We rent out storage grids, complete with robots, to grocers and parts dealers. The robots run day and night, and get knocked, moved between sites and serviced by whoever is on shift. We need a battery-powered warehouse robot that fills one grid cell. It drives along the rails in both directions, fetches the top tote from the stack below it, carries it to another cell and sets it down. Wheels must be replaceable from outside with hand tools.

The totes exist. Their 25 mm rim has locating holes at its corners, 411 × 615 mm apart, and four lifting slots in the long sides, 209 mm off the long centreline. The tread must run in a band 5 to 28 mm inside the cell line.

The site's charge head hangs on a central pin (26 mm head, 16 mm neck, crown 1,009 mm above the rail). It presses on two flat contacts at 923 mm, gives 60 A, and may lift a loaded robot.

The maker builds automated handling equipment. It has machining, sheet-metal, welding, electronics and assembly shops, and regular suppliers of castings, forgings, mouldings, profiles, springs and drives.

| Need | Target or limit |
|---|---|
| Volume | 1,000 a year |
| Cell pitch | 560 × 760 mm; stay 2 mm inside the line |
| Height with antennas | 1,250 mm at most |
| Rail ribs | only wheels below 8 mm |
| Tote | 450 × 650 × 360 mm, 35 kg full |
| Lifting height | 7.6 m |
| Empty mass | 150 kg at most |
| Travel, loaded | 3.5 m/s, 2 m/s², no tipping |
| Hoisting | 1.3 m/s |
| Change of direction | 1 s |
| Stop after power loss, loaded | 5 m from full speed |
| Supply | 48 V, 200 W mean, 5 h a charge |
| Emergency stop | ISO 13850, by button and radio |
| Hall | dry, dusty, 5 to 35 °C |

The designer's answer:

**1. The cell leaves 47.5 mm a side**

The tote needs a cavity of 460 × 660 mm. Half the difference to the cell is 50 mm. I keep 2.5 mm free at the cell line, so frame, wheel, motor and linkage share 47.5 mm on each face. Nothing deeper fits beside the tote, so hoist and electrics go above it.

From the rail up:
- tote, from 29 mm
- raised gripper, 393 mm
- deck, 470 mm
- hoist shafts, 540 mm
- electrics tray, 620 mm
- lid top, 890 mm

I design for 120 kg empty and 155 kg loaded. That is 155 × 9.81 / 2 = 760 N on each of the two driving faces.

**2. Two sets of wheels, one always lifted**

Steered wheels lose: a 155 mm wheel turning on the spot sweeps more than 155 mm, in a 47.5 mm band. Instead each face has two fixed wheels on a carrier that slides up 25 mm. Four wheels drive along X and the other four along Y.

**3. The motor goes inside the wheel**

A usual geared motor set on the axle line needs more than 47.5 mm. A frameless outer-rotor motor with a 16 mm stack fits inside the rim and needs no gearbox.

- Force: four motors at 7 N m give 28 / 0.0775 = 361 N. That is 3.0 m/s² empty and 2.3 m/s² loaded.
- Tipping: with the centre of mass estimated 452 mm up and 6 mm off the middle, the empty robot tips at 9.81 × 194 / 452 = 4.2 m/s². The motors can peak at 14 N m, so the drives cap a set at 28 N m.
- Bearings: the tread's middle, 33.5 mm from the cavity wall, lies between two 6903 bearings centred at 18.5 and 35.5 mm.
- Axle: if two diagonal wheels carry everything, 760 N × 22.5 mm on the 17 mm axle gives 35 MPa. It is 42CrMo4.
- Parking: a 3 N m power-off brake sits in each stator. Four hold 12 / 0.0775 = 155 N.

**4. A crank that carries the robot at dead centre**

An upright actuator on each carrier would hold 760 N for every metre driven. A crank with its roller pin straight below the pivot passes that load into the frame, and the actuator only moves it.

The roller arm is 76 mm and swings 48°, which gives the 25 mm. The worst case is lifting a loaded side from the far end: 760 N × 56.5 mm = 43 N m. There the 1,000 N actuator has a lever of 48 mm, so it gives 48 N m. Its 64 mm stroke at 170 mm/s takes 0.38 s.

Two 16 mm hardened rods guide each carrier in four bronze bushes. Each bush block hangs on a pin and is tightened after the rod has aligned it.

**5. Steel tape, because the spool must stay small**

The hoist lifts about 42 kg with its gripper, or 412 N. A 2 mm toothed belt, 9 m long on a 96 mm core, winds up to 179 mm. That needs 37 N m and would foul the deck. A 0.1 mm stainless tape winds to 102 mm and needs 412 × 0.051 = 21 N m.

- Drive: a 750 W servo with a 10:1 gearbox gives 22 N m rated and 44 N m peak. Belts at 1:1 turn two shafts.
- Tape stress: bending over the core gives 190,000 × 0.1 / 96 = 198 MPa. If only two tapes carry, pull adds 206 / 2.5 = 82 MPa.
- Layout: all four tapes leave the front of their spools, so both shafts turn the same way. There are no guide rollers, and each tape bends one way only.
- Belt pull: struts between the bearing housings carry it, 26 mm under the shafts. The 4 mm deck takes only the moment of that lever. Jack screws in the front housings set the tension.
- Side guards: spools and tapes would lie 46 mm behind the 11 mm gap between deck and cover, and 40 mm behind its 17 mm cable notches. ISO 13857 asks for 100 and 120 mm. So a 1.5 mm sheet wall stands beside the spools on each long side, from the sill to 6 mm under the tray. The way in from the side is then 140 mm over its top and about 100 mm round its end.

**6. Finding, holding and docking the tote**

Four tapered pins enter the rim's corner holes. Four 4 mm stainless hooks dip through the slots and swing 25°. The load hangs almost under their pivots, so it hardly turns them, and self-locking worm gearmotors hold the shafts. With two hooks carrying at the tips of their toes, 172 N on a 23 mm lever gives about 64 MPa in the 10 × 4 mm shank.

Load cells at the tapes stop the hoist if one goes slack. At the top, four dock pins enter the gripper's corners against rubber buffers, so the tote cannot swing. Plastic wear strips leave it 3 mm a side.

**7. Frame and lifting point**

Four 8 mm aluminium plates, arched round the cavity, are screwed to corner posts. The charge head's pin stands on a channel under the lid. Lifting 1,550 N on a 502 mm span gives about 96 MPa at the channel's drilled middle.

**8. Power, stopping and moving cables**

- A 48 V, 30 Ah battery holds 1,440 Wh. It stands under a hatch that carries the charge contacts and a lockable main switch.
- Button and radio receiver open two channels of a safety relay. The wheels ramp down at 2 m/s², so 4 m/s takes 2 s. Torque is removed after 3 s.
- Wheel cables hang in a loop to a mast that rides on each carrier. The gripper's cable runs from a spring reel through a ceramic eyelet.
- Two fans draw air through the deck and blow it between the drives.

**Making it at 1,000 a year**

- Die casting, A380: carriers and beams (4,000 each) and wheels (8,000). Ribs, bosses and seats come in one shot. It asks for draft and for stock on machined seats.
- Laser and brake: covers, tray, gripper, brackets, spool guards. One inside radius per sheet, with relieved corners.
- Moulding: shrouds, terminal covers, clamps, ducts, shoes. Even walls and draft. Tyres are moulded on the rims and cut true to the bearing bore.
- Turning: axles, rods, pins, spools. Extruded profile: posts and guide blocks.
- Crank cheeks are reamed in pairs and stay together.
- Bought: motors, brakes, actuators, gearbox, bearings, tapes, belts, battery, drives, sensors.

**Assembly**

1. Screw posts and side frames together; fit dowels and cavity guides.
2. Build the carriers with wheels and rods. Hang the guide blocks on the frames, slide the rods up into their bushes, tighten the blocks.
3. Add the bench-built linkages, then masts and plugs.
4. Build the hoist on the deck. Struts go in after the belts, since they close the loop. Fit the deck, then the sills, with the spool guards on the long ones.
5. Hang and level the gripper.
6. Fit tray, top frame, lid, battery, hatch and side panels.

For service, a wheel comes off after its cap and one axle screw. The battery lifts out through the hatch.

**Check against the brief**

- Volume: processes chosen for 1,000 a year; supplier capacity to be confirmed.
- Cell: 555 × 755 mm over the wheel caps as drawn, 2.5 mm inside the line against 2 mm. Not shown with tolerances: the chain from frame to cap, with the guides' play, must be worked out and stay within 0.5 mm.
- Tread band: 5.5 to 27.5 mm as drawn; the same chain decides.
- Height: met, 1,096 mm at the whip antenna.
- Rail ribs: met with new tyres, carriers end at 10 mm; wear and squash of the tread may take 2 mm at most.
- Tote and 35 kg: met by calculation; hook engagement to be tested.
- Lifting height: met. About 1.3 m of tape, over three turns, stays on each spool; the reel's 8 m cable has only 0.28 m in hand.
- Mass: 120 kg estimated; to be weighed.
- Travel: 4.0 m/s and 2.3 m/s² by calculation, without tipping, since the tote lowers the centre of mass. That leaves 361 − 155 × 2 = 51 N for rolling resistance; this and tyre grip to be tested.
- Hoisting: 1.5 m/s at full depth by calculation; motor heating in nonstop work to be tested.
- Change of direction: 0.75 s for two strokes; ramps to be tested.
- Power-loss stop: 4.4 m estimated from 4 m/s, without the brakes' closing time, for which about 0.6 / 4 = 0.15 s is left; to be tested.
- Charging: pin and contact heights met, 1,009 and 923 mm; lifting a loaded robot and contact heating at 60 A to be tested.
- Supply: 7.2 h at 200 W, 5.8 h using 80% of the charge; mean draw to be tested.
- Emergency stop: both channels provided; the yellow ground behind the button is still missing; conformity to be tested.
- Hall: about 5 K air rise estimated at 150 W; the fans have no filter and two boards lie bare, so a filter or coating must be added; dust to be tested.
- Wheel change from outside: access met; the pull needed against the motor's and brake's magnets to be calculated and tested, and a puller designed if hands can't give it.
- Day-and-night use, knocks, moves between sites: not shown. Fatigue of the tapes and their welded eyes, bearing life, and impact on caps and guide rods need sums, then tests.

Weak spots that stay open:
- The hoist's continuous torque has only about 5% in hand, before friction. The duty cycle's effective torque has to be worked out with friction; above 22 N m it takes a larger servo.
- The wheel caps of neighbouring robots pass 5 mm apart, so bent caps or worn guides matter. Replacement limits for both have to be set.

Weak spots that must go before release, and are still in the model that follows:
- Holding the gripper level when a belt breaks: missed. The hoist brake acts through the belts. If one breaks, the gripper tips and hangs on two tapes, so each hoist shaft needs its own power-off brake. It must hold 206 × 0.051 = 10.5 N m, and stop a falling end on top of that. Its torque, mount and lead have to be worked out. At the rear shaft 25 mm are free between fan and bearing housing; for a longer brake the fan ducts must make room.
- Keeping fingers off the hoist from the rear: missed. The rear spools' outer flanges lie 45 mm behind the 11 mm gap and 40 mm behind its 17 mm notch, and the belt pulley 67 mm behind the gap. A fixed rear guard has to be worked out round the wheel cables, which cross the place for a plain wall, and together with the shaft brake. Finger access must be tested at all four sides.

design.py (build123d, millimetres) builds the pieces and their assembly, and ends with product, the parts list, where each made piece names the folder of its shop programs. Part 1 of 5:

FILE: design.py
"""One-cell grid warehouse robot: eight hub-motor wheels, four crank lifts and a tape hoist with its gripper."""

import math
from collections import defaultdict, namedtuple

from build123d import *


# Each of the four faces carries the same wheel module. Its pieces are drawn in the frame of the face:
# X (u) along the face, Y (v) up from the rail, Z (w) outward from the wall of the tote cavity.

# ---- Envelope
CAVITY_X, CAVITY_Y = 230, 330  # half sizes, for a tote of 650 x 450 x 360
PAYLOAD = 35  # kg, a full tote
LID_Z, LID_T = 888, 2
PANEL_W, PANEL_T, PANEL_FOOT, PANEL_RETURN = 38, 1.5, 476, 20
COVER_X, COVER_Y = CAVITY_X + PANEL_W + PANEL_T, CAVITY_Y + PANEL_W + PANEL_T
MID_TAB, END_TAB = (90, 442), (26, 462)  # width, lower edge
PANEL_SCREWS = [(-245, 486), (0, 457), (245, 486)]
PANEL_TOP_SCREWS = [(-278, 876), (278, 876)]
PANEL_FLANGE_SCREWS, PANEL_FLANGE_IN = (-200, 0, 200), 13
EDGE_BREAK = 0.3  # on the cut edges of covers, side frames, posts, deck and gripper frame

# ---- Frame
FRAME_T, FRAME_FOOT, FRAME_BAR, FRAME_LEG, FRAME_EAR = 8, 236, 447, 186, (13, 497)
SHORT_FRAME_U = 268
DECK_Z, DECK_T, DECK_LIP = 470, 4, 14
DECK_TOP = DECK_Z + DECK_T
DECK_SCREWS = (-220, -65, 65, 220)
POST_X = CAVITY_X + FRAME_T
POST_LONG, POST_SHORT, POST_COVE = (50, 6), (25, 12), 3  # width and thickness of each leg, and the radius between them
POST_FOOT, POST_LONG_HOLE, POST_SHORT_HOLE = 25, 31, 13
POST_SCREWS, POST_DOWELS, DOWEL_D, DOWEL_FIT = (252, 350, 456), (285, 425), 6, 0.03
GUIDE_SIZE, GUIDE_FOOT, GUIDE_SCREWS, GUIDE_LEAD = (36, 200, 10), 30, (60, 200), 4
RAIL_SIZE, RAIL_T, RAIL_LENGTH = (30, 50), 5, 730
RAIL_UNDER = LID_Z - RAIL_T
CROSS_SIZE, CROSS_LENGTH, CROSS_SCREWS = (60, 30, 5), 524, (251, 13)
TRAY_Z, TRAY_T, TRAY_Y, TRAY_RIM, TRAY_SCREW_Z = 620, 3, 328, 32, 640
TRAY_TOP = TRAY_Z + TRAY_T
RIM_CLAMP_U, RIM_CLIP_U, CLIP_LEADS, CLIP_LEAD_D = 190, 125, (8, -8), 5
SILL_W, SILL_T, SILL_TAB, SILL_SCREWS, SILL_SCREW_W = (9, 27), 3, (20, -15), (-160, 0, 160), -7
SILL_NOTCH, SILL_NOTCH_W, TRIM_NOSE, TRIM_LIP = (-220, -152), 18, 3, 3.5  # round the wheel cables
SPOOL_GUARD = (216, 228.5, 137)  # inner face of the wall, outer edge of the foot, height

# ---- Wheel with its hub motor
WHEEL_U, TYRE_D, TYRE_W = 200, 155, (22.5, 44.5)
TREAD_EDGE, TREAD_STOCK = 1, 0.8
AXLE_V = TYRE_D / 2
RIM_D, RIM_W, WHEEL_WEB_W = 139, (12, 44.5), 40
CAP_D, CAP_T, CAP_FACE_D, CAP_RIM_T, CAP_SCREW_R, PLUG_R, PLUG_D = 135, 3, 111, 2.5, 61, 26, 8
ROTOR_D, ROTOR_W, STATOR_D, STATOR_BORE, STATOR_W, STATOR_SCREW_R = 130, (15, 33), 117, 72, (16, 32), 41
HUB_D, HUB_LIP_D, MAGNET_RING = 38, 26, (46, 4)
WHEEL_BEARING, WHEEL_BEARING_W = (17, 30, 7), (15, 32)  # 6903
CIRCLIP_GROOVE = (31.4, 1.3)  # DIN 472, 30 x 1.2
AXLE_HEAD, SPACER_D, SPACER_LENGTH, WASHER_T = (24, 3), 21, 10, 5
AXLE_BOSS, COLLAR_FLANGE = (32, 11), (28, 2)  # diameter and height
AXLE_SEAT, HUB_BORE = 18, WHEEL_BEARING[1] - 0.012  # H7 in the carrier; N7, since the outer rings turn
AXLE_END = WHEEL_BEARING_W[1] + WHEEL_BEARING[2]
READ_HEAD_V, READ_HEAD_SCREW = 24, 8.5
SEAL_RING, LEAD_NOTCH = (60, 64, 14), 21  # labyrinth ring inside the rim
MOTOR_LEADS, MOTOR_LEAD_D = (-6.4, -3.2, 0, 3.2, 6.4), 3  # the encoder's lead, three cores of 1.5 mm2 and the brake's lead
TUNNEL, TUNNEL_R, TUNNEL_SCREW, TUNNEL_EAR = (20, 4.5), (56, 79.5), (14.5, 74.5), 2.5
RIM_GROOVES, RIM_GROOVE_DEPTH = [(27, 31), (36, 40)], 1  # they key the tyre
BRAKE_BORE, BRAKE_W, BRAKE_GAP, BRAKE_EAR, BRAKE_SCREW_R, BRAKE_GRIP = 48, (20.5, 36), 0.3, 2, 30, 2.5  # inside the stator
BRAKE_SEAT, BRAKE_SEAT_WIDTH = WHEEL_WEB_W + 0.5, 14  # milled into the wheel's web

# ---- Wheel carrier, a die casting
STOCK, DRAFT = 0.5, 2
CARRIER_U, CARRIER_V, CARRIER_WEB, RIB_T, RIB_W = 270, (10, 207), (1.5, 5.5), 4.5, 20
SHOE_U, SHOE_WIDTH, SHOE_V, SHOE_W, SHOE_SCREWS, SHOE_SUNK = 164, 20, (CARRIER_V[0], 200), (-2, 5), (36, 119, 194), 0.4
SHOE_NOTCH = (SHOE_WIDTH + 2, CARRIER_V[0] + 7)  # width and top of the notch for its nose, behind the wheel
BOX_U, BOX_V, BOX_W, BOX_COVER, BOX_SCREW = 198, 182, 36, (142, 46, 10), 64
COVER_LIP, COVER_NOTCH = (30, 4), (2, 22, 8)
SOCKET_AT, SOCKET_SCREW, SOCKET_FLANGE, SOCKET_TOP, PLUG_TOP = (190, 174), 24, 4, 14, 30
ROD_U, ROD_W, ROD_D, ROD_FOOT, ROD_SCREWS, CRADLE = 244, 22, 16, 160, (167.5, 197), (24, 20, 9.5)
CRADLE_V = (ROD_SCREWS[0] - 9, ROD_SCREWS[1] + 9)
MAST_W, MAST_T, MAST_FRONT_W, MAST_JOG_U, MAST_SCREWS = 25.5, 2, 38, -216, [(-210, 200), (-150, 200)]
CLAMP_SIZE, CLAMP_SCREW, CLAMP_LEADS, LEAD_D = (74, 14, 11), 31, (-19.5, -6.5, 6.5, 19.5), 8
CLAMP_DRAFT, CLAMP_EAR, CLAMP_GROOVE = 3, 4, LEAD_D - 0.5  # the grooves squeeze the cables
MAST_EDGE, MAST_LIP = 7.5, (51, 10)  # the top edge, above the top clamp's middle; width and depth of its lip
CLAMPS = [(-173, 428, 15), (-174, 345, 0), (-170, 251, 13)]  # u, v, tilt
CLIP_SCREWS, CLIP_T = [(-48, 82), (-28, 82)], 2
SENSOR_U, SENSOR_V, SENSOR_W, SENSOR_SCREW = 92, 24, 22, 17
PAD_SCREWS, TIE_BOSS = [(-12, 44), (18, 36)], (4, 102)
GAUGE_AT, GAUGE_D, GAUGE_FACES = (-75, 28.5), 57, ("rear", "left")

# ---- Wheel lift
PIVOT_V, ROLLER_ARM, ROD_ARM, ROD_ARM_ANGLE, SWING = 261, 76, 117, 120, 48
ROD_PIN = (ROD_ARM * math.cos(math.radians(ROD_ARM_ANGLE)), ROD_ARM * math.sin(math.radians(ROD_ARM_ANGLE)))
CRANK_PINS, PILLAR_AT = [(0, 0), (0, -ROLLER_ARM), ROD_PIN], (-54, 82)
CRANK_T, CRANK_W, CRANK_RIM, LINK_W, LINK_T = 4, (10, 40), (5, -12, 103), 27, 8
CRANK_GAP = CRANK_W[1] - CRANK_W[0] - CRANK_T
PIN_D, PIN_HEAD, PIN_GRIP, PIN_GROOVE, PIN_TIP, PIN_KNURL = 10, (18, 3), 34.1, (8, 1.05), 2, (10.08, 3.8)
ROLLER_D = 28  # track roller LR6000
TRACK_SCREWS, TRACK_PLAY = [(-8, 156), (36, 156)], 0.15
TRACK_W = LINK_W - LINK_T / 2
BEAM_PARTING, BEAM_FRONT, BEAM_LOW, BEAM_FLANGE, BEAM_END = 15, 38, 22.5, 21, 219
BEAM_SCREWS = [(-205, 276), (-205, 295), (205, 287), (218, 327)]
BEAM_DOWELS, DOWEL_SLOT = [(-205, 313), (214, 311)], 1  # the first stands in a slot
PIVOT_BUSH, ACTUATOR_AT, EYE_W = (10, 14, 25), (218, 358), 22
BLOCK_SIZE, BLOCK_V, BLOCK_SCREW, ROD_BUSH = (48, 40, 28), (287, 415), 17, (16, 20, 32)
BLOCK_PIN_D, BLOCK_PIN_V, BLOCK_FLOAT = 4, 12, 0.3  # each block hangs on a pin, and is tightened once the rod has lined it up
OVERRUN = 1  # the carrier's own stops lie this far beyond the crank's stroke
ROD_TOP = BLOCK_V[1] + BLOCK_SIZE[1] / 2 + OVERRUN


def crank_pin(angle):
    """Where the actuator's rod meets the crank, at so many degrees past dead centre."""
    a = math.radians(ROD_ARM_ANGLE + angle)
    return ROD_ARM * math.cos(a), PIVOT_V + ROD_ARM * math.sin(a)


def wheel_lift(angle):
    return ROLLER_ARM * (1 - math.cos(math.radians(angle)))


def actuator_length(angle):
    return math.dist(crank_pin(angle), ACTUATOR_AT)


def actuator_tilt(angle):
    u, v = crank_pin(angle)
    return math.degrees(math.atan2(ACTUATOR_AT[1] - v, ACTUATOR_AT[0] - u))


LIFT, STROKE = wheel_lift(SWING), actuator_length(SWING) - actuator_length(0)
TRACK_RUN = ROLLER_ARM * math.sin(math.radians(SWING))
SLEEVE_D, SLEEVE_BORE, SLEEVE_LEAD = 22, ROD_D - 0.1, 0.8  # a push fit on the rod
SLEEVE_LENGTH = BLOCK_V[0] - BLOCK_SIZE[1] / 2 - CRADLE_V[1] - round(LIFT) - OVERRUN

# ---- Hoist, all of it
SHAFT_Z, SHAFT_D, HOIST_RATIO, HOIST_DEPTH = 540, 20, 10, 7600
HOIST_BEARING, HOUSING_SIZE, HOUSING_SCREW, HOUSING_LIP_D = (17, 35, 10), (56, 94, 16), 17, 29  # 6003
TAPE_X, TAPE_Y, TAPE_WIDTH, TAPE_T, TAPE_FULL_D = 195, 225, 25, 0.1, 102
# Each tape drops straight off the front of its spool, so it is bent one way only, round 960 times its thickness or more.
SHAFTS_Y = {"front": TAPE_FULL_D / 2 - TAPE_Y, "rear": TAPE_FULL_D / 2 + TAPE_Y}
MOTOR_Y = SHAFTS_Y["front"] + 250  # centres of the long belt
SPOOL_CORE, SPOOL_D, SPOOL_WIDTH, SPOOL_FLANGE, SPOOL_RECESS, SPOOL_WEB = 96, 116, 32, 3, 70, 16
KEYHOLE_R, KEYHOLE_D, KEYHOLE_SLIT = 42.5, 6, 3
SHROUD_GAP, SHROUD_WALL, SHROUD_SCREWS, SHROUD_WINDOW = 1.5, 2.5, [(-21, 19), (21, 19)], (4, 46)  # window: degrees under the level
KEEPER_GAP, KEEPER_PLAY, KEEPER_WALL, KEEPER_SCREW_R = 1, 0.5, 2.6, 64  # over the full coil, and to each flange
SPOOL_X = TAPE_X - SPOOL_WIDTH / 2
SHOULDER_X = SPOOL_X - SPACER_LENGTH - HOIST_BEARING[2]
SHAFT_END = SPOOL_X + SPOOL_WEB - 0.5
SPOOL_KEY, PULLEY_KEY = (5, 12, 3), (6, 20, 3.5)  # DIN 6885 A: width, length, depth in the shaft
SPOOL_KEY_X = SPOOL_X + 7.5
PULLEY_TEETH, PULLEY_D, BELT_WIDTH, BELT_T, BELT_X = 40, 62.5, 15, 1.7, (-121.5, -139.5)  # 5MGT
PULLEY_KEY_X = sum(BELT_X) / 2
GEARBOX_X, GEARBOX_LENGTH, GEARBOX_PILOT, GEARBOX_PCD, SERVO_SIZE, SERVO_PCD = -100, 95, 60, 70, 80, 90
BRACKET_T, BRACKET_WIDTH, BRACKET_FOOT, BRACKET_SCREWS = 4, 100, 80, [(x, y) for x in (25, 62) for y in (-36, 36)]
STRUT_D, STRUT_DROP, STRUT_SPIGOT, STRUT_SOCKET, STRUT_GAP = 12, 26, (6.4, 5), (6.2, 8), 7
JACK_LENGTH, JACK_THREAD, TENSION_SLOT = 80, 20, 5
REEL_D, REEL_Y, REEL_Z = 124, -65, 545
REEL_SCREWS = [(0, REEL_Y - 25), (0, REEL_Y + 25)]
BUFFER = (13.5, 32, 32)  # ISO 10069-1: bore, diameter, height; it gives 8
DOCK_PIN_D, DOCK_PIN_HEAD, DOCK_PIN_TIP, DOCK_BORE = 13, (17, 10), (8, 8), 18
TOP_SWITCH_AT, SWITCH_REACH, EYELET_D = (196, 0), 14, (10, 14)

# ---- Gripper
GRIPPER_X, GRIPPER_Y, GRIPPER_Z, GRIPPER_HEIGHT, GRIPPER_T = 223, 325, 393, 40, 2.5
GRIPPER_HOLE, GRIPPER_EYE = (39, 408, 7), (122, 409, 16)  # along the wall, height, diameter
GRIPPER_FLOOR = GRIPPER_Z + GRIPPER_T
LOAD_CELL, LOAD_CELL_STUD, STIRRUP_Z = (20, 14), 22, 418
STIRRUP_T, STIRRUP_WIDTH, STIRRUP_LENGTH, STIRRUP_AXIS = 2, 34, 30, 26
CORNER_BLOCK, CORNER_CHAMFER, CORNER_FLOOR, CORNER_SCREW = (30, DECK_Z - BUFFER[2] - GRIPPER_FLOOR), 2, 9.5, (10, 420)
GUIDE_PIN_AT = tuple(half - GRIPPER_T - CORNER_BLOCK[0] / 2 for half in (GRIPPER_X, GRIPPER_Y))
GUIDE_PIN_D, GUIDE_PIN_LENGTH, GUIDE_PIN_TIP, GUIDE_PIN_COLLAR, GUIDE_PIN_FLATS = 16, 80, (6, 22), (25, 4), 22
# The tote's rim is 25 wide, from 200 to 225 off the middle. The hooks swing along it, in slots 7 wide
LATCH_Y, LATCH_Z, LATCH_AF, LATCH_SWING, HOOK_SEAT = 150, 411, 10, 25, (8, 3.2)  # seat: diameter, and its flat from the axis
LATCH_SOCKET = LATCH_AF + 0.2  # across the flats of the motor's hollow output: drawn bar floats in it, and the pillow blocks alone carry the shaft
HOOK_X, HOOK_T, HOOK_SLOT = 209, 4, (-35, 13, 7)
PILLOW_X, PILLOW_SCREW, LATCH_MOTOR_SCREWS = 200, 13, [(-24, 0), (12, 0)]
LATCH_HALF = PILLOW_X - 6.2
LATCH_DRIVER_AT, LATCH_DRIVER_SCREW, TOTE_SENSOR_AT = (0, 0), 30, (90, 306)

# ---- Lid and what stands on it
LID_TOP = LID_Z + LID_T
LID_SCREW_X, LID_SCREWS = 258, (-345, -140, 140, 240, 345)
LID_RAIL_HOLES = (-345, -240, -140, 140, 240, 345)
HATCH_T = 3
HATCH = [(-125, -340, 10), (232, -340, 10), (232, 170, 10), (-175, 170, 10), (-175, -100, 10), (-125, -150, 10)]
HATCH_SCREWS = [(-110, -328), (55, -328), (220, -328), (222, -60), (220, 158), (25, 158), (-163, 158), (-115, -165)]
CHARGE_PAD, PAD_CORNER, PAD_SKIRT, PAD_SLOPE, PAD_WALL = (312, 236, 28), 45, 15, 22, 3
PAD_Z = LID_TOP + HATCH_T
PAD_BOSSES = [(x, y) for x in (-90, 90) for y in (-78, 78)]
CONTACT_SIZE, CONTACT_GAP, CONTACT_RING, CONTACT_STUDS = (125, 184, 2), 4, 45, [(60, -65), (60, 65)]
STUD_LENGTH, RING_TERMINAL = 16, (12, 1.2, 14)  # terminal: reach, thickness, length of the barrel
CONTACT_POST_AT, CONTACT_POST, CONTACT_SPIGOT = (32, -68), (12, 16), 8
CHARGE_LEADS = [(side * CONTACT_POST_AT[0], CONTACT_POST_AT[1] - RING_TERMINAL[0]) for side in (-1, 1)]
LIFT_PIN_FLATS = (19, 3, 15)  # across, from, to
LIFT_PIN_D, LIFT_PIN_NECK, LIFT_PIN_HEAD, LIFT_PIN_Z, LIFT_PIN_STUD, LIFT_PIN_HOLE = 23, 16, 26, (962, 985, 1009), (16, 28), 30
LOOP_X, LOOP_Y, LOOP_SPAN, LOOP_HEIGHT, LOOP_D, LOOP_R = 250, -155, 100, 37, 10, 15
PADDLE_AT, WHIP_AT, GROUND_PLANE = [(249, -262), (-249, 262)], (-208, -218), (110, 2)
STOP_AT, LAMP_AT, PANEL_HOLE = (-203, -138), (-192, 285), 22.4  # IEC 60947-5-1, 22 mm devices
ISOLATOR_AT, ISOLATOR_SCREW, ISOLATOR_FLANGE, ISOLATOR_TURN = (155, -195), 33, (46, 8), 90  # flange: half its diagonal, thickness
KNOB, KNOB_WING, PADLOCK_HOLE = (25, 43), (28, 6, 36), (20, 27, 9)  # wing: reach, thickness, top; hole: reach, height, diameter
ISOLATOR_CAN, ISOLATOR_STUD, ISOLATOR_LUG_Z = (50, 43), 13, 840  # under the hatch

# ---- Electrics on the tray, all of it
# The battery stands as near the middle as the cross beam lets it lift out, and the hoist motor and the drives balance it.
BATTERY_AT, BATTERY_SIZE, BATTERY_SCREW = (45, -135), (250, 175, 190), (134, 65)
HATCH_OPENING = (-105, -310, 195, -33)  # over the battery and the main fuse
COMPUTER_AT, COMPUTER_SCREW, RADIO_AT, RADIO_SCREW = (-165, -235), 68, (-165, -95), 43
FUSE_AT, FUSE_SCREW, CONTACTOR_AT, CONTACTOR_SCREW, CONVERTER_AT, CONVERTER_SCREW = (-10, -275), 43, (95, -275), 36, (190, 25), 57
RECEIVER_AT, RELAY_AT, RELAY_SCREW, CHOPPER_AT, CHOPPER_SCREW = (-190, 125), (-115, 125), 29, (70, 125), 82
CONTROL_AT, CONTROL_SIZE, POWER_AT, POWER_SIZE, BOARD_T, BOARD_HOLE_IN, STANDOFF = (-150, 35), (130, 100), (38, 35), (236, 100), 1.6, 5, 12
HEAT_PLATE_Y, HEAT_PLATE, HEAT_PLATE_SCREWS = 235, (370, 140, 6), [(x, y) for x in (-172, 172) for y in (-55, 55)]
DRIVE_PITCH, DRIVE_WIDTH, DRIVE_SCREW, DRIVE_HEIGHT, AIR_SLOT = 45, 34, 61, 85, 96
DRIVE_X = [DRIVE_PITCH * k for k in range(-3, 4)]
FAN_X, FAN_SIZE, FAN_SCREW = 1.5 * DRIVE_PITCH, (120, 32), 52.5
DUCT_BORE, DUCT_WALL, DUCT_PAD, DUCT_FLAT = 112, 2, 4.5, (16, 32)  # the flat clears the rear shaft: its y, and where it starts under the fan
DUCT_ROUND = DUCT_WALL / 2  # in its inside corners
DUCT_SEAL, INLET_SLOT, INLET_PITCH = (8, 6, 4), 10, 13  # seal: width, free height, fitted height
CONTROL_PLUGS = {"supply": (54, 0), **{name: (x, -34) for name, x in (("computer", -48), ("battery", -24), ("top switch", 0), ("gripper", 24))},
                 **{name: (x, 34) for name, x in (("lamp", -48), ("safety", -26), ("bus", 2), ("contactor", 26), ("fan", 48))}}
POWER_STUDS, POWER_PLUGS = {"plus": (72, -32), "minus": (-31, -32)}, [(26 * (k - 3.5), 34) for k in range(8)]
TRAY_GROMMETS, GROMMET_D = [(-108, -27), (200, 125), (-50, 130)], (24, 32, 40)

# ---- Metric screws: pitch and clearance hole
PITCH = {3: 0.5, 4: 0.7, 5: 0.8, 6: 1, 8: 1.25, 16: 2}
CLEARANCE = {3: 3.4, 4: 4.5, 5: 5.5, 6: 6.6, 8: 9, 16: 17}
CLINCH = {4: (5.4, 7.9, 2), 6: (8.7, 11, 4)}  # shank, body, height
SINK = 2.24  # ISO 10642 head, times the thread

X, Y, Z = Vector(1, 0, 0), Vector(0, 1, 0), Vector(0, 0, 1)
ON_BASE = (Align.CENTER, Align.CENTER, Align.MIN)


# ======================================================================== features

Hole = namedtuple("Hole", "at along d depth kind sink", defaults=("plain", 0))


def tapped(m, at, along, depth, blind=False):
    return Hole(Vector(at), along, m, depth, "blind" if blind else "tapped")


def clear(m, at, along, depth, sunk=False):
    return Hole(Vector(at), along, CLEARANCE[m], depth, "plain", round(SINK * m, 2) if sunk else 0)


def reamed(d, at, along, depth):
    return Hole(Vector(at), along, d, depth, "reamed", round(d + 0.6, 1))


def drill_depth(hole):
    """A blind thread is drilled four pitches deeper."""
    return hole.depth + 4 * PITCH[hole.d] if hole.kind == "blind" else hole.depth


def rounded_corner(before, at, after, radius=0):
    """Start, middle and end of the arc that rounds a corner."""
    back, ahead = (before - at).normalized(), (after - at).normalized()
    half = math.acos(max(-1, min(1, back.dot(ahead)))) / 2
    reach = radius / math.tan(half)
    middle = at + (back + ahead).normalized() * (radius / math.sin(half) - radius) if radius else None
    return at + back * reach, middle, at + ahead * reach


def outline(corners):
    """A face through corners (x, y) or (x, y, radius)."""
    points = [Vector(c[0], c[1]) for c in corners]
    if sum(a.cross(b).Z for a, b in zip(points, points[1:] + points[:1])) < 0:
        return outline(corners[::-1])
    ends = [rounded_corner(points[k - 1], points[k], points[(k + 1) % len(points)], *corner[2:]) for k, corner in enumerate(corners)]
    edges = []
    for (first, middle, last), following in zip(ends, ends[1:] + ends[:1]):
        if middle is not None:
            edges.append(Edge.make_three_point_arc(first, middle, last))
        if (following[0] - last).length > 1e-5:
            edges.append(Edge.make_line(last, following[0]))
    return Face(Wire(edges))


def panel(x0, y0, x1, y1, radius=0):
    return outline([(x0, y0, radius), (x1, y0, radius), (x1, y1, radius), (x0, y1, radius)])


def mirrored(corners):
    """The right half of an outline, followed by its left half."""
    return corners + [(-c[0], *c[1:]) for c in reversed(corners)]


def level(z):
    return Plane.XY.offset(z)


def pull(face, z0, z1, draft=0, mode=Mode.ADD):
    """Extrudes a face from z0 up to z1."""
    extrude(level(z0) * face, z1 - z0, dir=Z, taper=draft, mode=mode)


def turned(profile, mode=Mode.ADD):
    """Revolves a profile of (radius, z) about Z."""
    revolve(Plane.XZ * outline(profile), Axis.Z, mode=mode)


def rounds(points, d, z0, z1, draft=0, mode=Mode.ADD):
    """Cylinders, or drafted bosses, from z0 to z1."""
    top = d / 2 - abs(z1 - z0) * math.tan(math.radians(draft))
    with Locations([(x, y, min(z0, z1)) for x, y in points]):
        if draft:
            Cone(*((d / 2, top) if z1 > z0 else (top, d / 2)), abs(z1 - z0), align=ON_BASE, mode=mode)
        else:
            Cylinder(d / 2, abs(z1 - z0), align=ON_BASE, mode=mode)


def bore(points, d, z0, z1, draft=0):
    rounds(points, d, z0, z1, draft, Mode.SUBTRACT)


def block(x0, y0, z0, x1, y1, z1, mode=Mode.ADD):
    with Locations(((x0 + x1) / 2, (y0 + y1) / 2, (z0 + z1) / 2)):
        Box(abs(x1 - x0), abs(y1 - y0), abs(z1 - z0), mode=mode)


def peg(at, along, d, length, mode=Mode.ADD):
    with Locations(Plane(at, z_dir=along)):
        Cylinder(d / 2, length, align=ON_BASE, mode=mode)


def flats(across, z0, z1):
    """Two spanner flats that look along X."""
    for side in (-1, 1):
        block(side * across / 2, -across, z0, side * across, across, z1, Mode.SUBTRACT)


def drill(holes):
    """Cuts drilled holes. Threads are plain, at their major diameter."""
    cutters = []
    for h in holes:
        r = h.d / 2
        mouth = [(h.sink / 2, 0), (r, h.sink / 2 - r)] if h.sink else [(r, 0)]
        core = r - PITCH[h.d] / 2 if h.kind == "blind" else 0
        end = [(core, h.depth), (core, drill_depth(h)), (0, drill_depth(h) + 0.6 * core)] if core else [(0, h.depth)]
        section = Plane.XZ * outline([(0, 0), *mouth, (r, h.depth), *end])
        cutters.append(Plane(h.at, z_dir=h.along) * Solid.revolve(section, 360, Axis.Z))
    add(cutters, mode=Mode.SUBTRACT)


def flange(at, out, up, length, height, t):
    """Folds a flange onto a sheet, inside radius t. at: the middle of the outer corner; out: away from the sheet."""
    section = outline([(-2 * t, 0), (0, 0, 2 * t), (0, height), (-t, height), (-t, t, t), (-2 * t, t)])
    extrude(Plane(at, x_dir=out, z_dir=out.cross(up)) * section, length / 2, both=True)


def ribs(paths, z0, z1, width=RIB_T):
    """Drafted ribs with round ends along polylines."""
    strips = []
    for path in paths:
        for a, b in zip(path, path[1:]):
            run, turn = math.dist(a, b), math.degrees(math.atan2(b[1] - a[1], b[0] - a[0]))
            strips.append(Pos(*a, z0) * Rot(0, 0, turn) * panel(-width / 2, -width / 2, run + width / 2, width / 2, width / 2))
    extrude(strips, z1 - z0, dir=Z, taper=DRAFT)


def blend_feet(z, radius, up=1):
    """Rounds the inside corners of all walls that rise, or hang, from the level z."""
    feet = []
    for wall in faces():
        box = wall.bounding_box()
        if abs((box.min.Z if up > 0 else box.max.Z) - z) < 0.01 and box.size.Z > 2 * radius:
            feet += wall.edges().filter_by(lambda edge: all(abs((edge @ k).Z - z) < 0.01 for k in (0, 0.5, 1)))
    fillet(feet, radius)


def polar(radius, angle):
    return radius * math.cos(math.radians(angle)), radius * math.sin(math.radians(angle))


def turned_by(angle, p):
    return polar(math.hypot(*p), math.degrees(math.atan2(p[1], p[0])) + angle)


def around(radius, count, start=0, centre=(0, 0)):
    turns = [math.radians(start + 360 * k / count) for k in range(count)]
    return [(centre[0] + radius * math.cos(a), centre[1] + radius * math.sin(a)) for a in turns]


def corners(x, y, centre=(0, 0)):
    return [(centre[0] + i * x, centre[1] + j * y) for i, j in ((-1, -1), (1, -1), (1, 1), (-1, 1))]


def both(points):
    """Points and their mirror images across the middle."""
    return [(side * x, y) for side in (-1, 1) for x, y in points]


def pair(centre, dx, dy=0):
    return [(centre[0] - dx, centre[1] - dy), (centre[0] + dx, centre[1] + dy)]


def tube(bore_d, d, z0, z1, lead=0):
    """A plain ring, with a lead-in on its outer edges."""
    r, outer = bore_d / 2, d / 2
    rim = [(outer - lead, z0), (outer, z0 + lead), (outer, z1 - lead), (outer - lead, z1)] if lead else [(outer, z0), (outer, z1)]
    with BuildPart() as part:
        turned([(r, z0), *rim, (r, z1)])
    return part.part


# ======================================================================== frame

POST_SECTION = [(0, 0, 1), (POST_SHORT[0], 0, 1), (POST_SHORT[0], -POST_SHORT[1], 1), (POST_LONG[1], -POST_SHORT[1], POST_COVE),
                (POST_LONG[1], -POST_LONG[0], 1), (0, -POST_LONG[0], 1)]


def post_holes(hand):
    return [*[tapped(6, (hand * POST_SHORT_HOLE, 0, z), -Y, POST_SHORT[1]) for z in POST_SCREWS],
            *[clear(6, (0, -POST_LONG_HOLE, z), X * hand, POST_LONG[1]) for z in (*POST_SCREWS, TRAY_SCREW_Z)],
            *[Hole(Vector(hand * POST_LONG[1], -POST_LONG_HOLE, z), X * -hand, DOWEL_D, POST_LONG[1]) for z in POST_DOWELS],
            *[tapped(4, (0, -POST_LONG_HOLE, z), X * hand, POST_LONG[1]) for z in GUIDE_SCREWS],
            tapped(6, (hand * POST_SHORT_HOLE, -POST_SHORT[1] / 2, RAIL_UNDER), -Z, 14, blind=True)]


def make_post_right():
    with BuildPart() as part:
        pull(outline(POST_SECTION), POST_FOOT, RAIL_UNDER)
        drill(post_holes(1))
    return part.part


def make_post_left():
    with BuildPart() as part:
        add(mirror(make_post_right(), Plane.YZ, mode=Mode.PRIVATE))
    return part.part


BLOCK_SCREWS = both([(ROD_U + side * BLOCK_SCREW, v) for v in BLOCK_V for side in (-1, 1)])
BLOCK_PINS = [(u + BLOCK_SCREW, v + BLOCK_PIN_V) for u in (-ROD_U, ROD_U) for v in BLOCK_V]
FRAME_HOLES = [*[tapped(5, (*p, FRAME_T), -Z, FRAME_T) for p in BLOCK_SCREWS],
               *[reamed(BLOCK_PIN_D - DOWEL_FIT, (*p, FRAME_T), -Z, FRAME_T) for p in BLOCK_PINS],
               *[tapped(6, (*p, FRAME_T), -Z, FRAME_T) for p in BEAM_SCREWS],
               *[reamed(DOWEL_D - DOWEL_FIT, (*p, FRAME_T), -Z, FRAME_T) for p in BEAM_DOWELS],
               *[tapped(4, (*p, FRAME_T), -Z, FRAME_T) for p in PANEL_SCREWS],
               *[tapped(4, (u, DECK_Z, FRAME_T / 2), -Y, 10, blind=True) for u in DECK_SCREWS]]
SHORT_FRAME_SCREWS = both([(POST_X + POST_SHORT_HOLE, v) for v in POST_SCREWS])
LONG_FRAME_SCREWS = both([(CAVITY_Y - POST_LONG_HOLE, v) for v in POST_SCREWS])
SHORT_FRAME_HOLES = FRAME_HOLES + [clear(6, (*p, FRAME_T), -Z, FRAME_T, sunk=True) for p in SHORT_FRAME_SCREWS]
LONG_FRAME_DOWELS = both([(CAVITY_Y - POST_LONG_HOLE, v) for v in POST_DOWELS])
LONG_FRAME_HOLES = [*FRAME_HOLES, *[tapped(6, (*p, FRAME_T), -Z, FRAME_T) for p in LONG_FRAME_SCREWS],
                    *[Hole(Vector(*p, FRAME_T), -Z, DOWEL_D, FRAME_T) for p in LONG_FRAME_DOWELS]]


def side_frame(half, holes):
    """An arch round the cavity's window. Its two ears carry the cover."""
    ear, (ear_half, ear_top) = PANEL_SCREWS[2][0], FRAME_EAR
    with BuildPart() as part:
        pull(outline(mirrored([(FRAME_LEG, FRAME_BAR, 12), (FRAME_LEG, FRAME_FOOT, 6), (half, FRAME_FOOT, 2), (half, DECK_Z, 2),
                               (ear + ear_half, DECK_Z, 2), (ear + ear_half, ear_top, 6), (ear - ear_half, ear_top, 6),
                               (ear - ear_half, DECK_Z, 2)])), 0, FRAME_T)
        drill(holes)
    return part.part


def make_short_frame():
    return side_frame(SHORT_FRAME_U, SHORT_FRAME_HOLES)


def make_long_frame():
    return side_frame(CAVITY_Y, LONG_FRAME_HOLES)


DECK_FRAME_SCREWS = [p for u in DECK_SCREWS for side in (-1, 1) for p in ((u, side * (CAVITY_Y + FRAME_T / 2)), (side * (CAVITY_X + FRAME_T / 2), u))]
DECK_SILL_SCREWS = [p for u in SILL_SCREWS for side in (-1, 1) for p in ((u, side * (CAVITY_Y + SILL_SCREW_W)), (side * (CAVITY_X + SILL_SCREW_W), u))]
HOUSING_X = SHOULDER_X + HOIST_BEARING[2] - HOUSING_SIZE[2]
HOUSING_MIDDLE = HOUSING_X + HOUSING_SIZE[2] / 2
HOUSING_SCREWS = {name: both(pair((HOUSING_MIDDLE, y), 0, HOUSING_SCREW)) for name, y in SHAFTS_Y.items()}
BRACKET_DECK_SCREWS = [(GEARBOX_X + x, MOTOR_Y + y) for x, y in BRACKET_SCREWS]
FANS_AT = pair((0, HEAT_PLATE_Y), FAN_X)
DUCT_LENGTH = TRAY_Z - FAN_SIZE[1] - DECK_TOP - DUCT_SEAL[2]
DUCT_FOOT = ((DUCT_BORE + DUCT_WALL) / 2 - DUCT_LENGTH * math.tan(math.radians(1)),  # radius and flat, at the middle of the wall
             DUCT_FLAT[0] - DUCT_WALL / 2 - (DUCT_LENGTH - DUCT_FLAT[1]) * math.tan(math.radians(1)))


def make_deck():
    x, y, notch = CAVITY_X + DECK_LIP, CAVITY_Y + DECK_LIP, PANEL_SCREWS[2][0] - FRAME_EAR[0] - 3
    with BuildPart() as part:
        with BuildSketch():
            add(outline(mirrored([(CAVITY_X - 1, -y, 4), (CAVITY_X - 1, -notch, 2), (x, -notch, 4), (x, notch, 4), (CAVITY_X - 1, notch, 2), (CAVITY_X - 1, y, 4)])))
            with Locations(corners(TAPE_X, TAPE_Y)):
                SlotOverall(TAPE_WIDTH + 15, 14, mode=Mode.SUBTRACT)
            with Locations(HOUSING_SCREWS["rear"] + BRACKET_DECK_SCREWS):  # the motor and the rear shaft slide, to tension the belts
                SlotCenterToCenter(TENSION_SLOT, CLEARANCE[6], rotation=90, mode=Mode.SUBTRACT)
            r, flat = (size - DUCT_SEAL[0] / 2 for size in DUCT_FOOT)
            for u in [INLET_PITCH * k for k in range(-3, 4)]:  # air for the fans, inside each duct's seal
                front = math.sqrt((r - INLET_SLOT / 2) ** 2 - u ** 2) + INLET_SLOT / 2
                with Locations([(fan_x + u, fan_y + (flat - front) / 2) for fan_x, fan_y in FANS_AT]):
                    SlotOverall(flat + front, INLET_SLOT, rotation=90, mode=Mode.SUBTRACT)
        extrude(amount=DECK_T)
        bore(DECK_FRAME_SCREWS, CLEARANCE[4], 0, DECK_T)
        bore(REEL_SCREWS + HOUSING_SCREWS["front"] + corners(*GUIDE_PIN_AT), CLEARANCE[6], 0, DECK_T)
        bore([TOP_SWITCH_AT], 12.4, 0, DECK_T)
        bore(DECK_SILL_SCREWS, CLINCH[4][0], 0, DECK_T)
        bore([(0, 0)], EYELET_D[1], 0, DECK_T)
    return part.part


def sill(end):
    """Narrows the gap between deck and cover to 11. The long ones carry the spool guards. A notch stands back from the wheel cables. Y points inward."""
    outer, (width, root) = SILL_W[1], SILL_TAB
    with BuildPart() as part:
        with BuildSketch():
            add(outline(mirrored([(end[0][0], -outer, 2), *end])))
            add([panel(u - width / 2, -outer, u + width / 2, -root, 4) for u in SILL_SCREWS])
            add(panel(SILL_NOTCH[0], -outer - 1, SILL_NOTCH[1], -SILL_NOTCH_W), mode=Mode.SUBTRACT)
        extrude(amount=SILL_T)
        bore([(u, -SILL_SCREW_W) for u in SILL_SCREWS], CLEARANCE[4], 0, SILL_T)
    return part.part


def make_short_sill():
    return sill([(CAVITY_X + PANEL_W - 2, -SILL_W[0], 2)])


def make_long_sill():
    post, clear_of = CAVITY_Y - POST_LONG[0] - 1, FRAME_T + POST_LONG[1] + 1
    return sill([(CAVITY_Y - POST_SHORT[1] - 1, -clear_of, 2), (post, -clear_of), (post, -SILL_W[0], 2)])


def make_spool_guard():
    """A wall between the side gap and the spools and tapes. Its foot lies on the long sill's tabs and shares their screws. X points outward."""
    t, half, (inner, outer, height) = PANEL_T, CAVITY_Y + FRAME_T, SPOOL_GUARD
    with BuildPart() as part:
        pull(panel(inner + 2 * t, -half, outer, half), 0, t)
        flange((inner, 0, 0), -X, Z, 2 * half, height, t)
        bore([(CAVITY_X + SILL_SCREW_W, u) for u in SILL_SCREWS], CLEARANCE[4], 0, t)
    return part.part


GUIDE_HOLES = [clear(4, (0, z - GUIDE_FOOT - GUIDE_SIZE[1] / 2, GUIDE_SIZE[2]), -Z, GUIDE_SIZE[2], sunk=True) for z in GUIDE_SCREWS]


def make_cavity_guide():
    """A wear strip on a post, which leads the tote into the cavity."""
    with BuildPart() as part:
        Box(*GUIDE_SIZE, align=ON_BASE)
        chamfer(part.edges().filter_by(Axis.X).group_by(Axis.Z)[-1], GUIDE_LEAD)
        drill(GUIDE_HOLES)
    return part.part


SHOE_T, SHOE_BACK = SHOE_W[1] - SHOE_W[0], SHOE_W[1] - CARRIER_WEB[0]


def shoe_recess():
    """Where the carrier lies, behind the strip, with a pocket over the tip of the motor socket's screw."""
    foot, top = SHOE_NOTCH[1] - 0.1, SHOE_V[1] + 1
    with BuildPart() as part:
        extrude(Plane.YZ * outline([(foot - 0.2, 0), (top, 0), (top, SHOE_BACK), (foot, SHOE_BACK)]), SHOE_WIDTH / 2 + 1, both=True)
        rounds([(0, SOCKET_AT[1])], 9, SHOE_BACK, SHOE_BACK + 1, 10)
    return part.part


def make_carrier_shoe():
    """A wear strip on the back of a carrier. Its nose lies in a notch, flush with the carrier's edge, and leads in a load that hangs up to 9 aside. Z points into the cavity."""
    (tip, top), recess = SHOE_V, shoe_recess()
    with BuildPart() as part:
        pull(panel(-SHOE_WIDTH / 2, tip, SHOE_WIDTH / 2, top, 2), 0, SHOE_T, DRAFT)
        add(recess, mode=Mode.SUBTRACT)
        for ramp in ([(tip, 1), (SHOE_NOTCH[1], SHOE_T), (tip, SHOE_T)], [(top, SHOE_BACK + 1), (top, SHOE_T), (top - 2.5, SHOE_T)]):
            extrude(Plane.YZ * outline(ramp), SHOE_WIDTH, both=True, mode=Mode.SUBTRACT)
        drill([Hole(Vector(0, v, SHOE_T), -Z, CLEARANCE[3], SHOE_T, sink=SINK * 3 + 2 * SHOE_SUNK) for v in SHOE_SCREWS])
    return part.part


RAIL_X = CAVITY_X + PANEL_W
RAIL_POST_SCREWS = [(POST_X + POST_SHORT_HOLE, side * (CAVITY_Y - POST_SHORT[1] / 2)) for side in (-1, 1)]
RAIL_CROSS_SCREWS = pair((CROSS_SCREWS[0], 0), 0, CROSS_SCREWS[1])
LOOP_FEET = pair((LOOP_X, LOOP_Y), 0, LOOP_SPAN / 2)
RAIL_HOLES = [*[clear(6, (x - RAIL_X, y, 0), -Z, RAIL_T, sunk=True) for x, y in RAIL_POST_SCREWS + RAIL_CROSS_SCREWS],
              *[tapped(4, (LID_SCREW_X - RAIL_X, y, 0), -Z, RAIL_T) for y in LID_RAIL_HOLES],
              *[clear(6, (x - RAIL_X, side * y, 0), -Z, RAIL_T) for x, y in LOOP_FEET for side in (-1, 1)],
              clear(8, (PADDLE_AT[0][0] - RAIL_X, PADDLE_AT[0][1], 0), -Z, RAIL_T),
              *[tapped(4, (0, y, z - LID_Z), -X, RAIL_T) for y, z in PANEL_TOP_SCREWS]]


def make_top_rail():
    width, height = RAIL_SIZE
    with BuildPart() as part:
        with BuildSketch(Plane.XZ):
            add(outline([(0, 0), (-width, 0), (-width, -RAIL_T), (-RAIL_T, -RAIL_T), (-RAIL_T, -height), (0, -height)]))
        extrude(amount=RAIL_LENGTH / 2, both=True)
        drill(RAIL_HOLES)
    return part.part


CROSS_HOLES = [clear(m, (*p, 0), -Z, CROSS_SIZE[2]) for m, p in [(LIFT_PIN_STUD[0], (0, 0)), *[(6, p) for p in corners(*CROSS_SCREWS)]]]


def make_cross_beam():
    """A channel under the lid, which carries the whole robot from the lifting pin."""
    width, height, wall = CROSS_SIZE
    with BuildPart() as part:
        with BuildSketch(Plane.YZ):
            add(outline(mirrored([(width / 2, 0), (width / 2, -height), (width / 2 - wall, -height), (width / 2 - wall, -wall)])))
        extrude(amount=CROSS_LENGTH / 2, both=True)
        drill(CROSS_HOLES)
    return part.part


def board_holes(size, centre=(0, 0)):
    """Two rows of three."""
    return [(centre[0] + i * (size[0] / 2 - BOARD_HOLE_IN), centre[1] + j * (size[1] / 2 - BOARD_HOLE_IN)) for i in (-1, 0, 1) for j in (-1, 1)]


TRAY_UNITS = {"Computer": pair(COMPUTER_AT, 0, COMPUTER_SCREW), "Radio": pair(RADIO_AT, 0, RADIO_SCREW), "Main fuse": pair(FUSE_AT, FUSE_SCREW),
              "Contactor": pair(CONTACTOR_AT, CONTACTOR_SCREW), "Converter": pair(CONVERTER_AT, 0, CONVERTER_SCREW),
              "Stop receiver": pair(RECEIVER_AT, 0, RELAY_SCREW), "Safety relay": pair(RELAY_AT, 0, RELAY_SCREW), "Brake chopper": pair(CHOPPER_AT, CHOPPER_SCREW)}
TRAY_PLATE_SCREWS = [(x, y + HEAT_PLATE_Y) for x, y in HEAT_PLATE_SCREWS]
TRAY_FAN_SCREWS = [p for fan in FANS_AT for p in corners(FAN_SCREW, FAN_SCREW, fan)]
TRAY_M4 = [p for unit in TRAY_UNITS.values() for p in unit] + TRAY_PLATE_SCREWS
RIM_CLAMP_SCREWS, RIM_CLIP_SCREW = pair((RIM_CLAMP_U, TRAY_SCREW_Z), CLAMP_SCREW), (RIM_CLIP_U, TRAY_SCREW_Z)
TRAY_M6 = corners(*BATTERY_SCREW, BATTERY_AT)
TRAY_STANDOFFS = board_holes(CONTROL_SIZE, CONTROL_AT) + board_holes(POWER_SIZE, POWER_AT)


def pan(half_x, half_y, height, t):
    """A sheet with four flanges folded up and open, relieved corners."""
    x, y, short_x, short_y = half_x - 2 * t, half_y - 2 * t, half_x - 3 * t, half_y - 3 * t
    pull(outline(mirrored([(short_x, -y), (short_x, -short_y), (x, -short_y), (x, short_y), (short_x, short_y), (short_x, y)])), 0, t)
    for side in (-1, 1):
        flange((side * half_x, 0, 0), X * side, Z, 2 * short_y, height, t)
        flange((0, side * half_y, 0), Y * side, Z, 2 * short_x, height, t)


def make_tray():
    with BuildPart() as part:
        pan(POST_X, TRAY_Y, TRAY_RIM, TRAY_T)
        bore(TRAY_M4, CLINCH[4][0], 0, TRAY_T)
        bore(TRAY_M6, CLINCH[6][0], 0, TRAY_T)
        bore(TRAY_STANDOFFS, 4.2, 0, TRAY_T)
        bore(TRAY_GROMMETS, GROMMET_D[1], 0, TRAY_T)
        bore(FANS_AT, FAN_SIZE[0] - 4, 0, TRAY_T)
        bore(TRAY_FAN_SCREWS, CLEARANCE[4], 0, TRAY_T)
        drill([Hole(Vector(x, y, TRAY_SCREW_Z - TRAY_Z), X * -math.copysign(1, x), CLINCH[6][0], TRAY_T) for x, y in corners(POST_X, CAVITY_Y - POST_LONG_HOLE)])
        drill([Hole(out * reach + Z.cross(out) * u + Z * (TRAY_SCREW_Z - TRAY_Z), -out, CLINCH[4][0], TRAY_T)
               for out, reach in ((X, POST_X), (Y, TRAY_Y), (-X, POST_X), (-Y, TRAY_Y)) for u, _ in [*RIM_CLAMP_SCREWS, RIM_CLIP_SCREW]])
    return part.part

# ======================================================================== covers


def panel_outline(half, top):
    end = PANEL_SCREWS[2][0]
    return mirrored([(MID_TAB[0] / 2, MID_TAB[1], 3), (MID_TAB[0] / 2, PANEL_FOOT, 1), (end - END_TAB[0] / 2, PANEL_FOOT, 1), (end - END_TAB[0] / 2, END_TAB[1], 3),
                     (end + END_TAB[0] / 2, END_TAB[1], 3), (end + END_TAB[0] / 2, PANEL_FOOT, 1), (half, PANEL_FOOT), (half, LID_Z), *top])


def make_short_panel():
    """Its top flange lies under the lid, between the rails."""
    half, relief = POST_X - 4, 2 * PANEL_T
    with BuildPart() as part:
        pull(outline(panel_outline(COVER_X, [(half + relief, LID_Z), (half + relief, LID_Z - 2 * relief), (half, LID_Z - 2 * relief), (half, LID_Z - relief)])), 0, PANEL_T)
        flange((0, LID_Z, PANEL_T), Y, -Z, 2 * half, PANEL_RETURN + 2, PANEL_T)
        bore(PANEL_SCREWS, CLEARANCE[4], 0, PANEL_T)
        drill([Hole(Vector(u, LID_Z, PANEL_T - PANEL_FLANGE_IN), -Y, CLINCH[4][0], PANEL_T) for u in PANEL_FLANGE_SCREWS])
    return part.part


def make_long_panel():
    """Its two returns stand behind the short panels."""
    half = COVER_Y - PANEL_T
    with BuildPart() as part:
        pull(outline(panel_outline(half - 2 * PANEL_T, [])), 0, PANEL_T)
        for side in (-1, 1):
            flange((side * half, (PANEL_FOOT + LID_Z) / 2, PANEL_T), X * side, -Z, LID_Z - PANEL_FOOT, PANEL_RETURN - 6, PANEL_T)
        bore(PANEL_SCREWS + PANEL_TOP_SCREWS, CLEARANCE[4], 0, PANEL_T)
    return part.part


LID_RAIL_SCREWS = both([(LID_SCREW_X, y) for y in LID_SCREWS])
LID_PANEL_SCREWS = [(x, side * (COVER_Y - PANEL_FLANGE_IN)) for side in (-1, 1) for x in PANEL_FLANGE_SCREWS]
ISOLATOR_SCREWS = pair(ISOLATOR_AT, 0, ISOLATOR_SCREW)


def make_lid():
    with BuildPart() as part:
        with BuildSketch():
            RectangleRounded(2 * COVER_X, 2 * COVER_Y, 3)
            add(panel(*HATCH_OPENING, 10), mode=Mode.SUBTRACT)
        extrude(amount=LID_T)
        bore(LID_RAIL_SCREWS + LID_PANEL_SCREWS, CLEARANCE[4], 0, LID_T)
        bore(HATCH_SCREWS, CLINCH[4][0], 0, LID_T)
        bore(both(LOOP_FEET), CLEARANCE[6], 0, LID_T)
        bore([*PADDLE_AT, WHIP_AT], CLEARANCE[8], 0, LID_T)
        bore([STOP_AT, LAMP_AT], PANEL_HOLE, 0, LID_T)
        bore([(0, 0)], LIFT_PIN_HOLE, 0, LID_T)
        bore(PAD_BOSSES, 12, 0, LID_T)
    return part.part


def make_hatch():
    """Over the battery; it carries the charge pad and the main switch."""
    with BuildPart() as part:
        pull(outline(HATCH), 0, HATCH_T)
        bore(HATCH_SCREWS + PAD_BOSSES, CLEARANCE[4], 0, HATCH_T)
        bore(ISOLATOR_SCREWS, CLINCH[4][0], 0, HATCH_T)
        bore([ISOLATOR_AT], ISOLATOR_CAN[0] + 1, 0, HATCH_T)
        bore([(0, 0)], LIFT_PIN_HOLE, 0, HATCH_T)
        bore(CHARGE_LEADS, GROMMET_D[1], 0, HATCH_T)
    return part.part


def pad_outline(inset):
    x, y, cut = CHARGE_PAD[0] / 2 - inset, CHARGE_PAD[1] / 2 - inset, PAD_CORNER - inset * (2 - math.sqrt(2))
    return outline(mirrored([(x - cut, -y), (x, cut - y), (x, y - cut), (x - cut, y)]))


def make_charge_pad():
    """A shell with a ramp all round, up which the charge head's contacts ride."""
    top, lean = CHARGE_PAD[2], PAD_SKIRT * math.tan(math.radians(DRAFT))
    under = top - PAD_WALL
    with BuildPart() as part:
        loft([level(0) * pad_outline(0), level(PAD_SKIRT) * pad_outline(lean), level(top) * pad_outline(PAD_SLOPE)], ruled=True)
        loft([level(0) * pad_outline(PAD_WALL), level(PAD_SKIRT - 2) * pad_outline(PAD_WALL + lean), level(under) * pad_outline(PAD_SLOPE + 1.5)], ruled=True, mode=Mode.SUBTRACT)
        fillet(part.edges(Select.LAST).filter_by(lambda edge: edge.center().Z > 0.01), PAD_WALL / 2)
        rounds(PAD_BOSSES, 10.5, under, 0, 1)
        rounds([(0, 0)], LIFT_PIN_HOLE + 7, under, 0, 1)
        fillet(part.faces().filter_by(GeomType.CONE).edges().filter_by_position(Axis.Z, under - 0.01, under + 0.01), 1)
        bore(PAD_BOSSES, 3.4, 0, 15, 0.5)
        bore(PAD_BOSSES, 6.4, top, 17.5, 1)
        bore([(0, 0)], LIFT_PIN_HOLE + 1, top, 0, 1)
        bore(both(CONTACT_STUDS), CLEARANCE[6], under, top)
        bore(both([CONTACT_POST_AT]), CONTACT_POST[0] + 0.6, under, top)
    return part.part


def make_charge_contact():
    width, length, t = CONTACT_SIZE
    cut, side = PAD_CORNER - 15, CONTACT_GAP + width
    with BuildPart() as part:
        pull(outline([(CONTACT_GAP, -length / 2, 3), (side - cut, -length / 2, 5), (side, cut - length / 2, 5), (side, length / 2 - cut, 5),
                      (side - cut, length / 2, 5), (CONTACT_GAP, length / 2, 3)]), 0, t)
        bore([(0, 0)], 2 * CONTACT_RING, 0, t)
        bore(CONTACT_STUDS, 6, 0, t)
        bore([CONTACT_POST_AT], CONTACT_SPIGOT, 0, t)
    return part.part


POST_SPIGOT, POST_THREAD = CONTACT_SPIGOT - 0.1, (6, 11)


def make_contact_post():
    """Brazed under a charge contact; the lead's terminal is screwed to its end with 4 N m, copper on copper."""
    (d, length), r, t = CONTACT_POST, POST_SPIGOT / 2, CONTACT_SIZE[2]
    with BuildPart() as part:
        turned([(0, -length), (d / 2, -length), (d / 2, 0), (r, 0), (r, t - 0.3), (r - 0.3, t), (0, t)])
        drill([tapped(POST_THREAD[0], (0, 0, -length), Z, POST_THREAD[1], blind=True)])
    return part.part


def lifting_pin_profile():
    """From the stud's tip to the crown, as (radius, z[, corner radius]); z = 0 is the shoulder."""
    (stud, length), (waist, chin, crown) = LIFT_PIN_STUD, [z - RAIL_UNDER for z in LIFT_PIN_Z]
    r, neck, head = LIFT_PIN_D / 2, LIFT_PIN_NECK / 2, LIFT_PIN_HEAD / 2
    return [(0, -length), (stud / 2 - 1.5, -length), (stud / 2, 1.5 - length), (stud / 2, -4), (stud / 2 - 1.5, -4), (stud / 2 - 1.5, 0), (r, 0),
            (r, waist - 2), (neck, waist + 2), (neck, chin - 2), (head, chin + 4, 10), (head, crown, 12), (0, crown)]


def make_lifting_pin():
    """Two flats, hidden in the charge pad, hold it while its nut is tightened."""
    with BuildPart() as part:
        turned(lifting_pin_profile())
        flats(*LIFT_PIN_FLATS)
    return part.part


LOOP_HOLES = [tapped(6, (*p, 0), Z, 12, blind=True) for p in pair((0, 0), LOOP_SPAN / 2)]


def make_loop():
    with BuildPart() as part:
        with BuildLine(Plane.XZ) as path:
            FilletPolyline((-LOOP_SPAN / 2, 0), (-LOOP_SPAN / 2, LOOP_HEIGHT), (LOOP_SPAN / 2, LOOP_HEIGHT), (LOOP_SPAN / 2, 0), radius=LOOP_R)
        with BuildSketch(Plane((-LOOP_SPAN / 2, 0, 0))):
            Circle(LOOP_D / 2)
        sweep(path=path.line)
        drill(LOOP_HOLES)
    return part.part


def make_ground_plane():
    with BuildPart() as part:
        Cylinder(GROUND_PLANE[0] / 2, GROUND_PLANE[1], align=ON_BASE)
        bore([(0, 0)], CLEARANCE[8], 0, GROUND_PLANE[1])
        bore([(-LOOP_X - WHIP_AT[0], LOOP_FEET[0][1] - WHIP_AT[1])], LOOP_D + 1, 0, GROUND_PLANE[1])  # for the loop's foot
    return part.part


# ======================================================================== wheel module

AXLES = both([(WHEEL_U, AXLE_V)])
STATOR_SCREWS = [p for axle in AXLES for p in around(STATOR_SCREW_R, 4, 45, axle)]
READ_HEAD_SCREWS = [p for u, v in AXLES for p in pair((u, v + READ_HEAD_V), READ_HEAD_SCREW)]
BOX_SCREWS = both(pair((BOX_U, BOX_V), BOX_SCREW))
SOCKET_SCREWS = both(pair(SOCKET_AT, SOCKET_SCREW))
SENSOR_SCREWS = pair((SENSOR_U, SENSOR_V), SENSOR_SCREW)
CRADLE_SCREWS = both([(ROD_U, v) for v in ROD_SCREWS])
TUNNEL_SCREWS = [p for u, v in AXLES for p in pair((u, v + TUNNEL_SCREW[1]), TUNNEL_SCREW[0])]
CARRIER_SHOE_SCREWS = both([(SHOE_U, v) for v in SHOE_SCREWS])
SPIGOT_TOP = STATOR_W[0] + 4
CARRIER_HOLES = [*[tapped(4, (*p, STATOR_W[0]), -Z, STATOR_W[0] - CARRIER_WEB[0]) for p in STATOR_SCREWS],
                 *[tapped(3, (*p, CARRIER_WEB[1]), -Z, CARRIER_WEB[1] - CARRIER_WEB[0]) for p in READ_HEAD_SCREWS + SOCKET_SCREWS + TUNNEL_SCREWS + CARRIER_SHOE_SCREWS],
                 *[tapped(4, (*p, BOX_W), -Z, 10, blind=True) for p in BOX_SCREWS + CLIP_SCREWS],
                 *[tapped(4, (*p, MAST_W), -Z, 10, blind=True) for p in MAST_SCREWS],
                 *[tapped(4, (*p, SENSOR_W), -Z, 10, blind=True) for p in SENSOR_SCREWS],
                 *[tapped(5, (*p, RIB_W), -Z, 5.5) for p in PAD_SCREWS],
                 *[clear(6, (*p, TRACK_W), -Z, 5) for p in TRACK_SCREWS],
                 *[clear(6, (*p, CRADLE[2]), Z, ROD_W - CRADLE[2]) for p in CRADLE_SCREWS]]


def motor_seat():
    """Labyrinth ring, stator spigot with its four lugs, and axle boss of one wheel, as cast; a notch at the top lets the leads out."""
    web, (inner, outer, top), spigot = CARRIER_WEB[1], SEAL_RING, STATOR_BORE / 2 + STOCK
    with BuildPart() as part:
        turned([(inner, web), (outer, web), (outer - 0.5, top), (inner + 0.5, top)])
        turned([(spigot - 4.5, web), (spigot + 0.5, web), (spigot, SPIGOT_TOP), (spigot - 4, SPIGOT_TOP)])
        extrude(Plane.XZ * outline(mirrored([(LEAD_NOTCH / 2, web), (LEAD_NOTCH / 2 + 0.8, SPIGOT_TOP)])), -outer - 2, mode=Mode.SUBTRACT)
        lug, end = 5.25, STATOR_SCREW_R + 5.25
        for turn in range(45, 360, 90):
            pull(Rot(0, 0, turn) * outline([(spigot - 2, -lug), (end, -lug, lug), (end, lug, lug), (spigot - 2, lug)]), web, STATOR_W[0] + STOCK, DRAFT)
        rounds([(0, 0)], AXLE_BOSS[0], web, AXLE_BOSS[1] + STOCK, DRAFT)
    return part.part
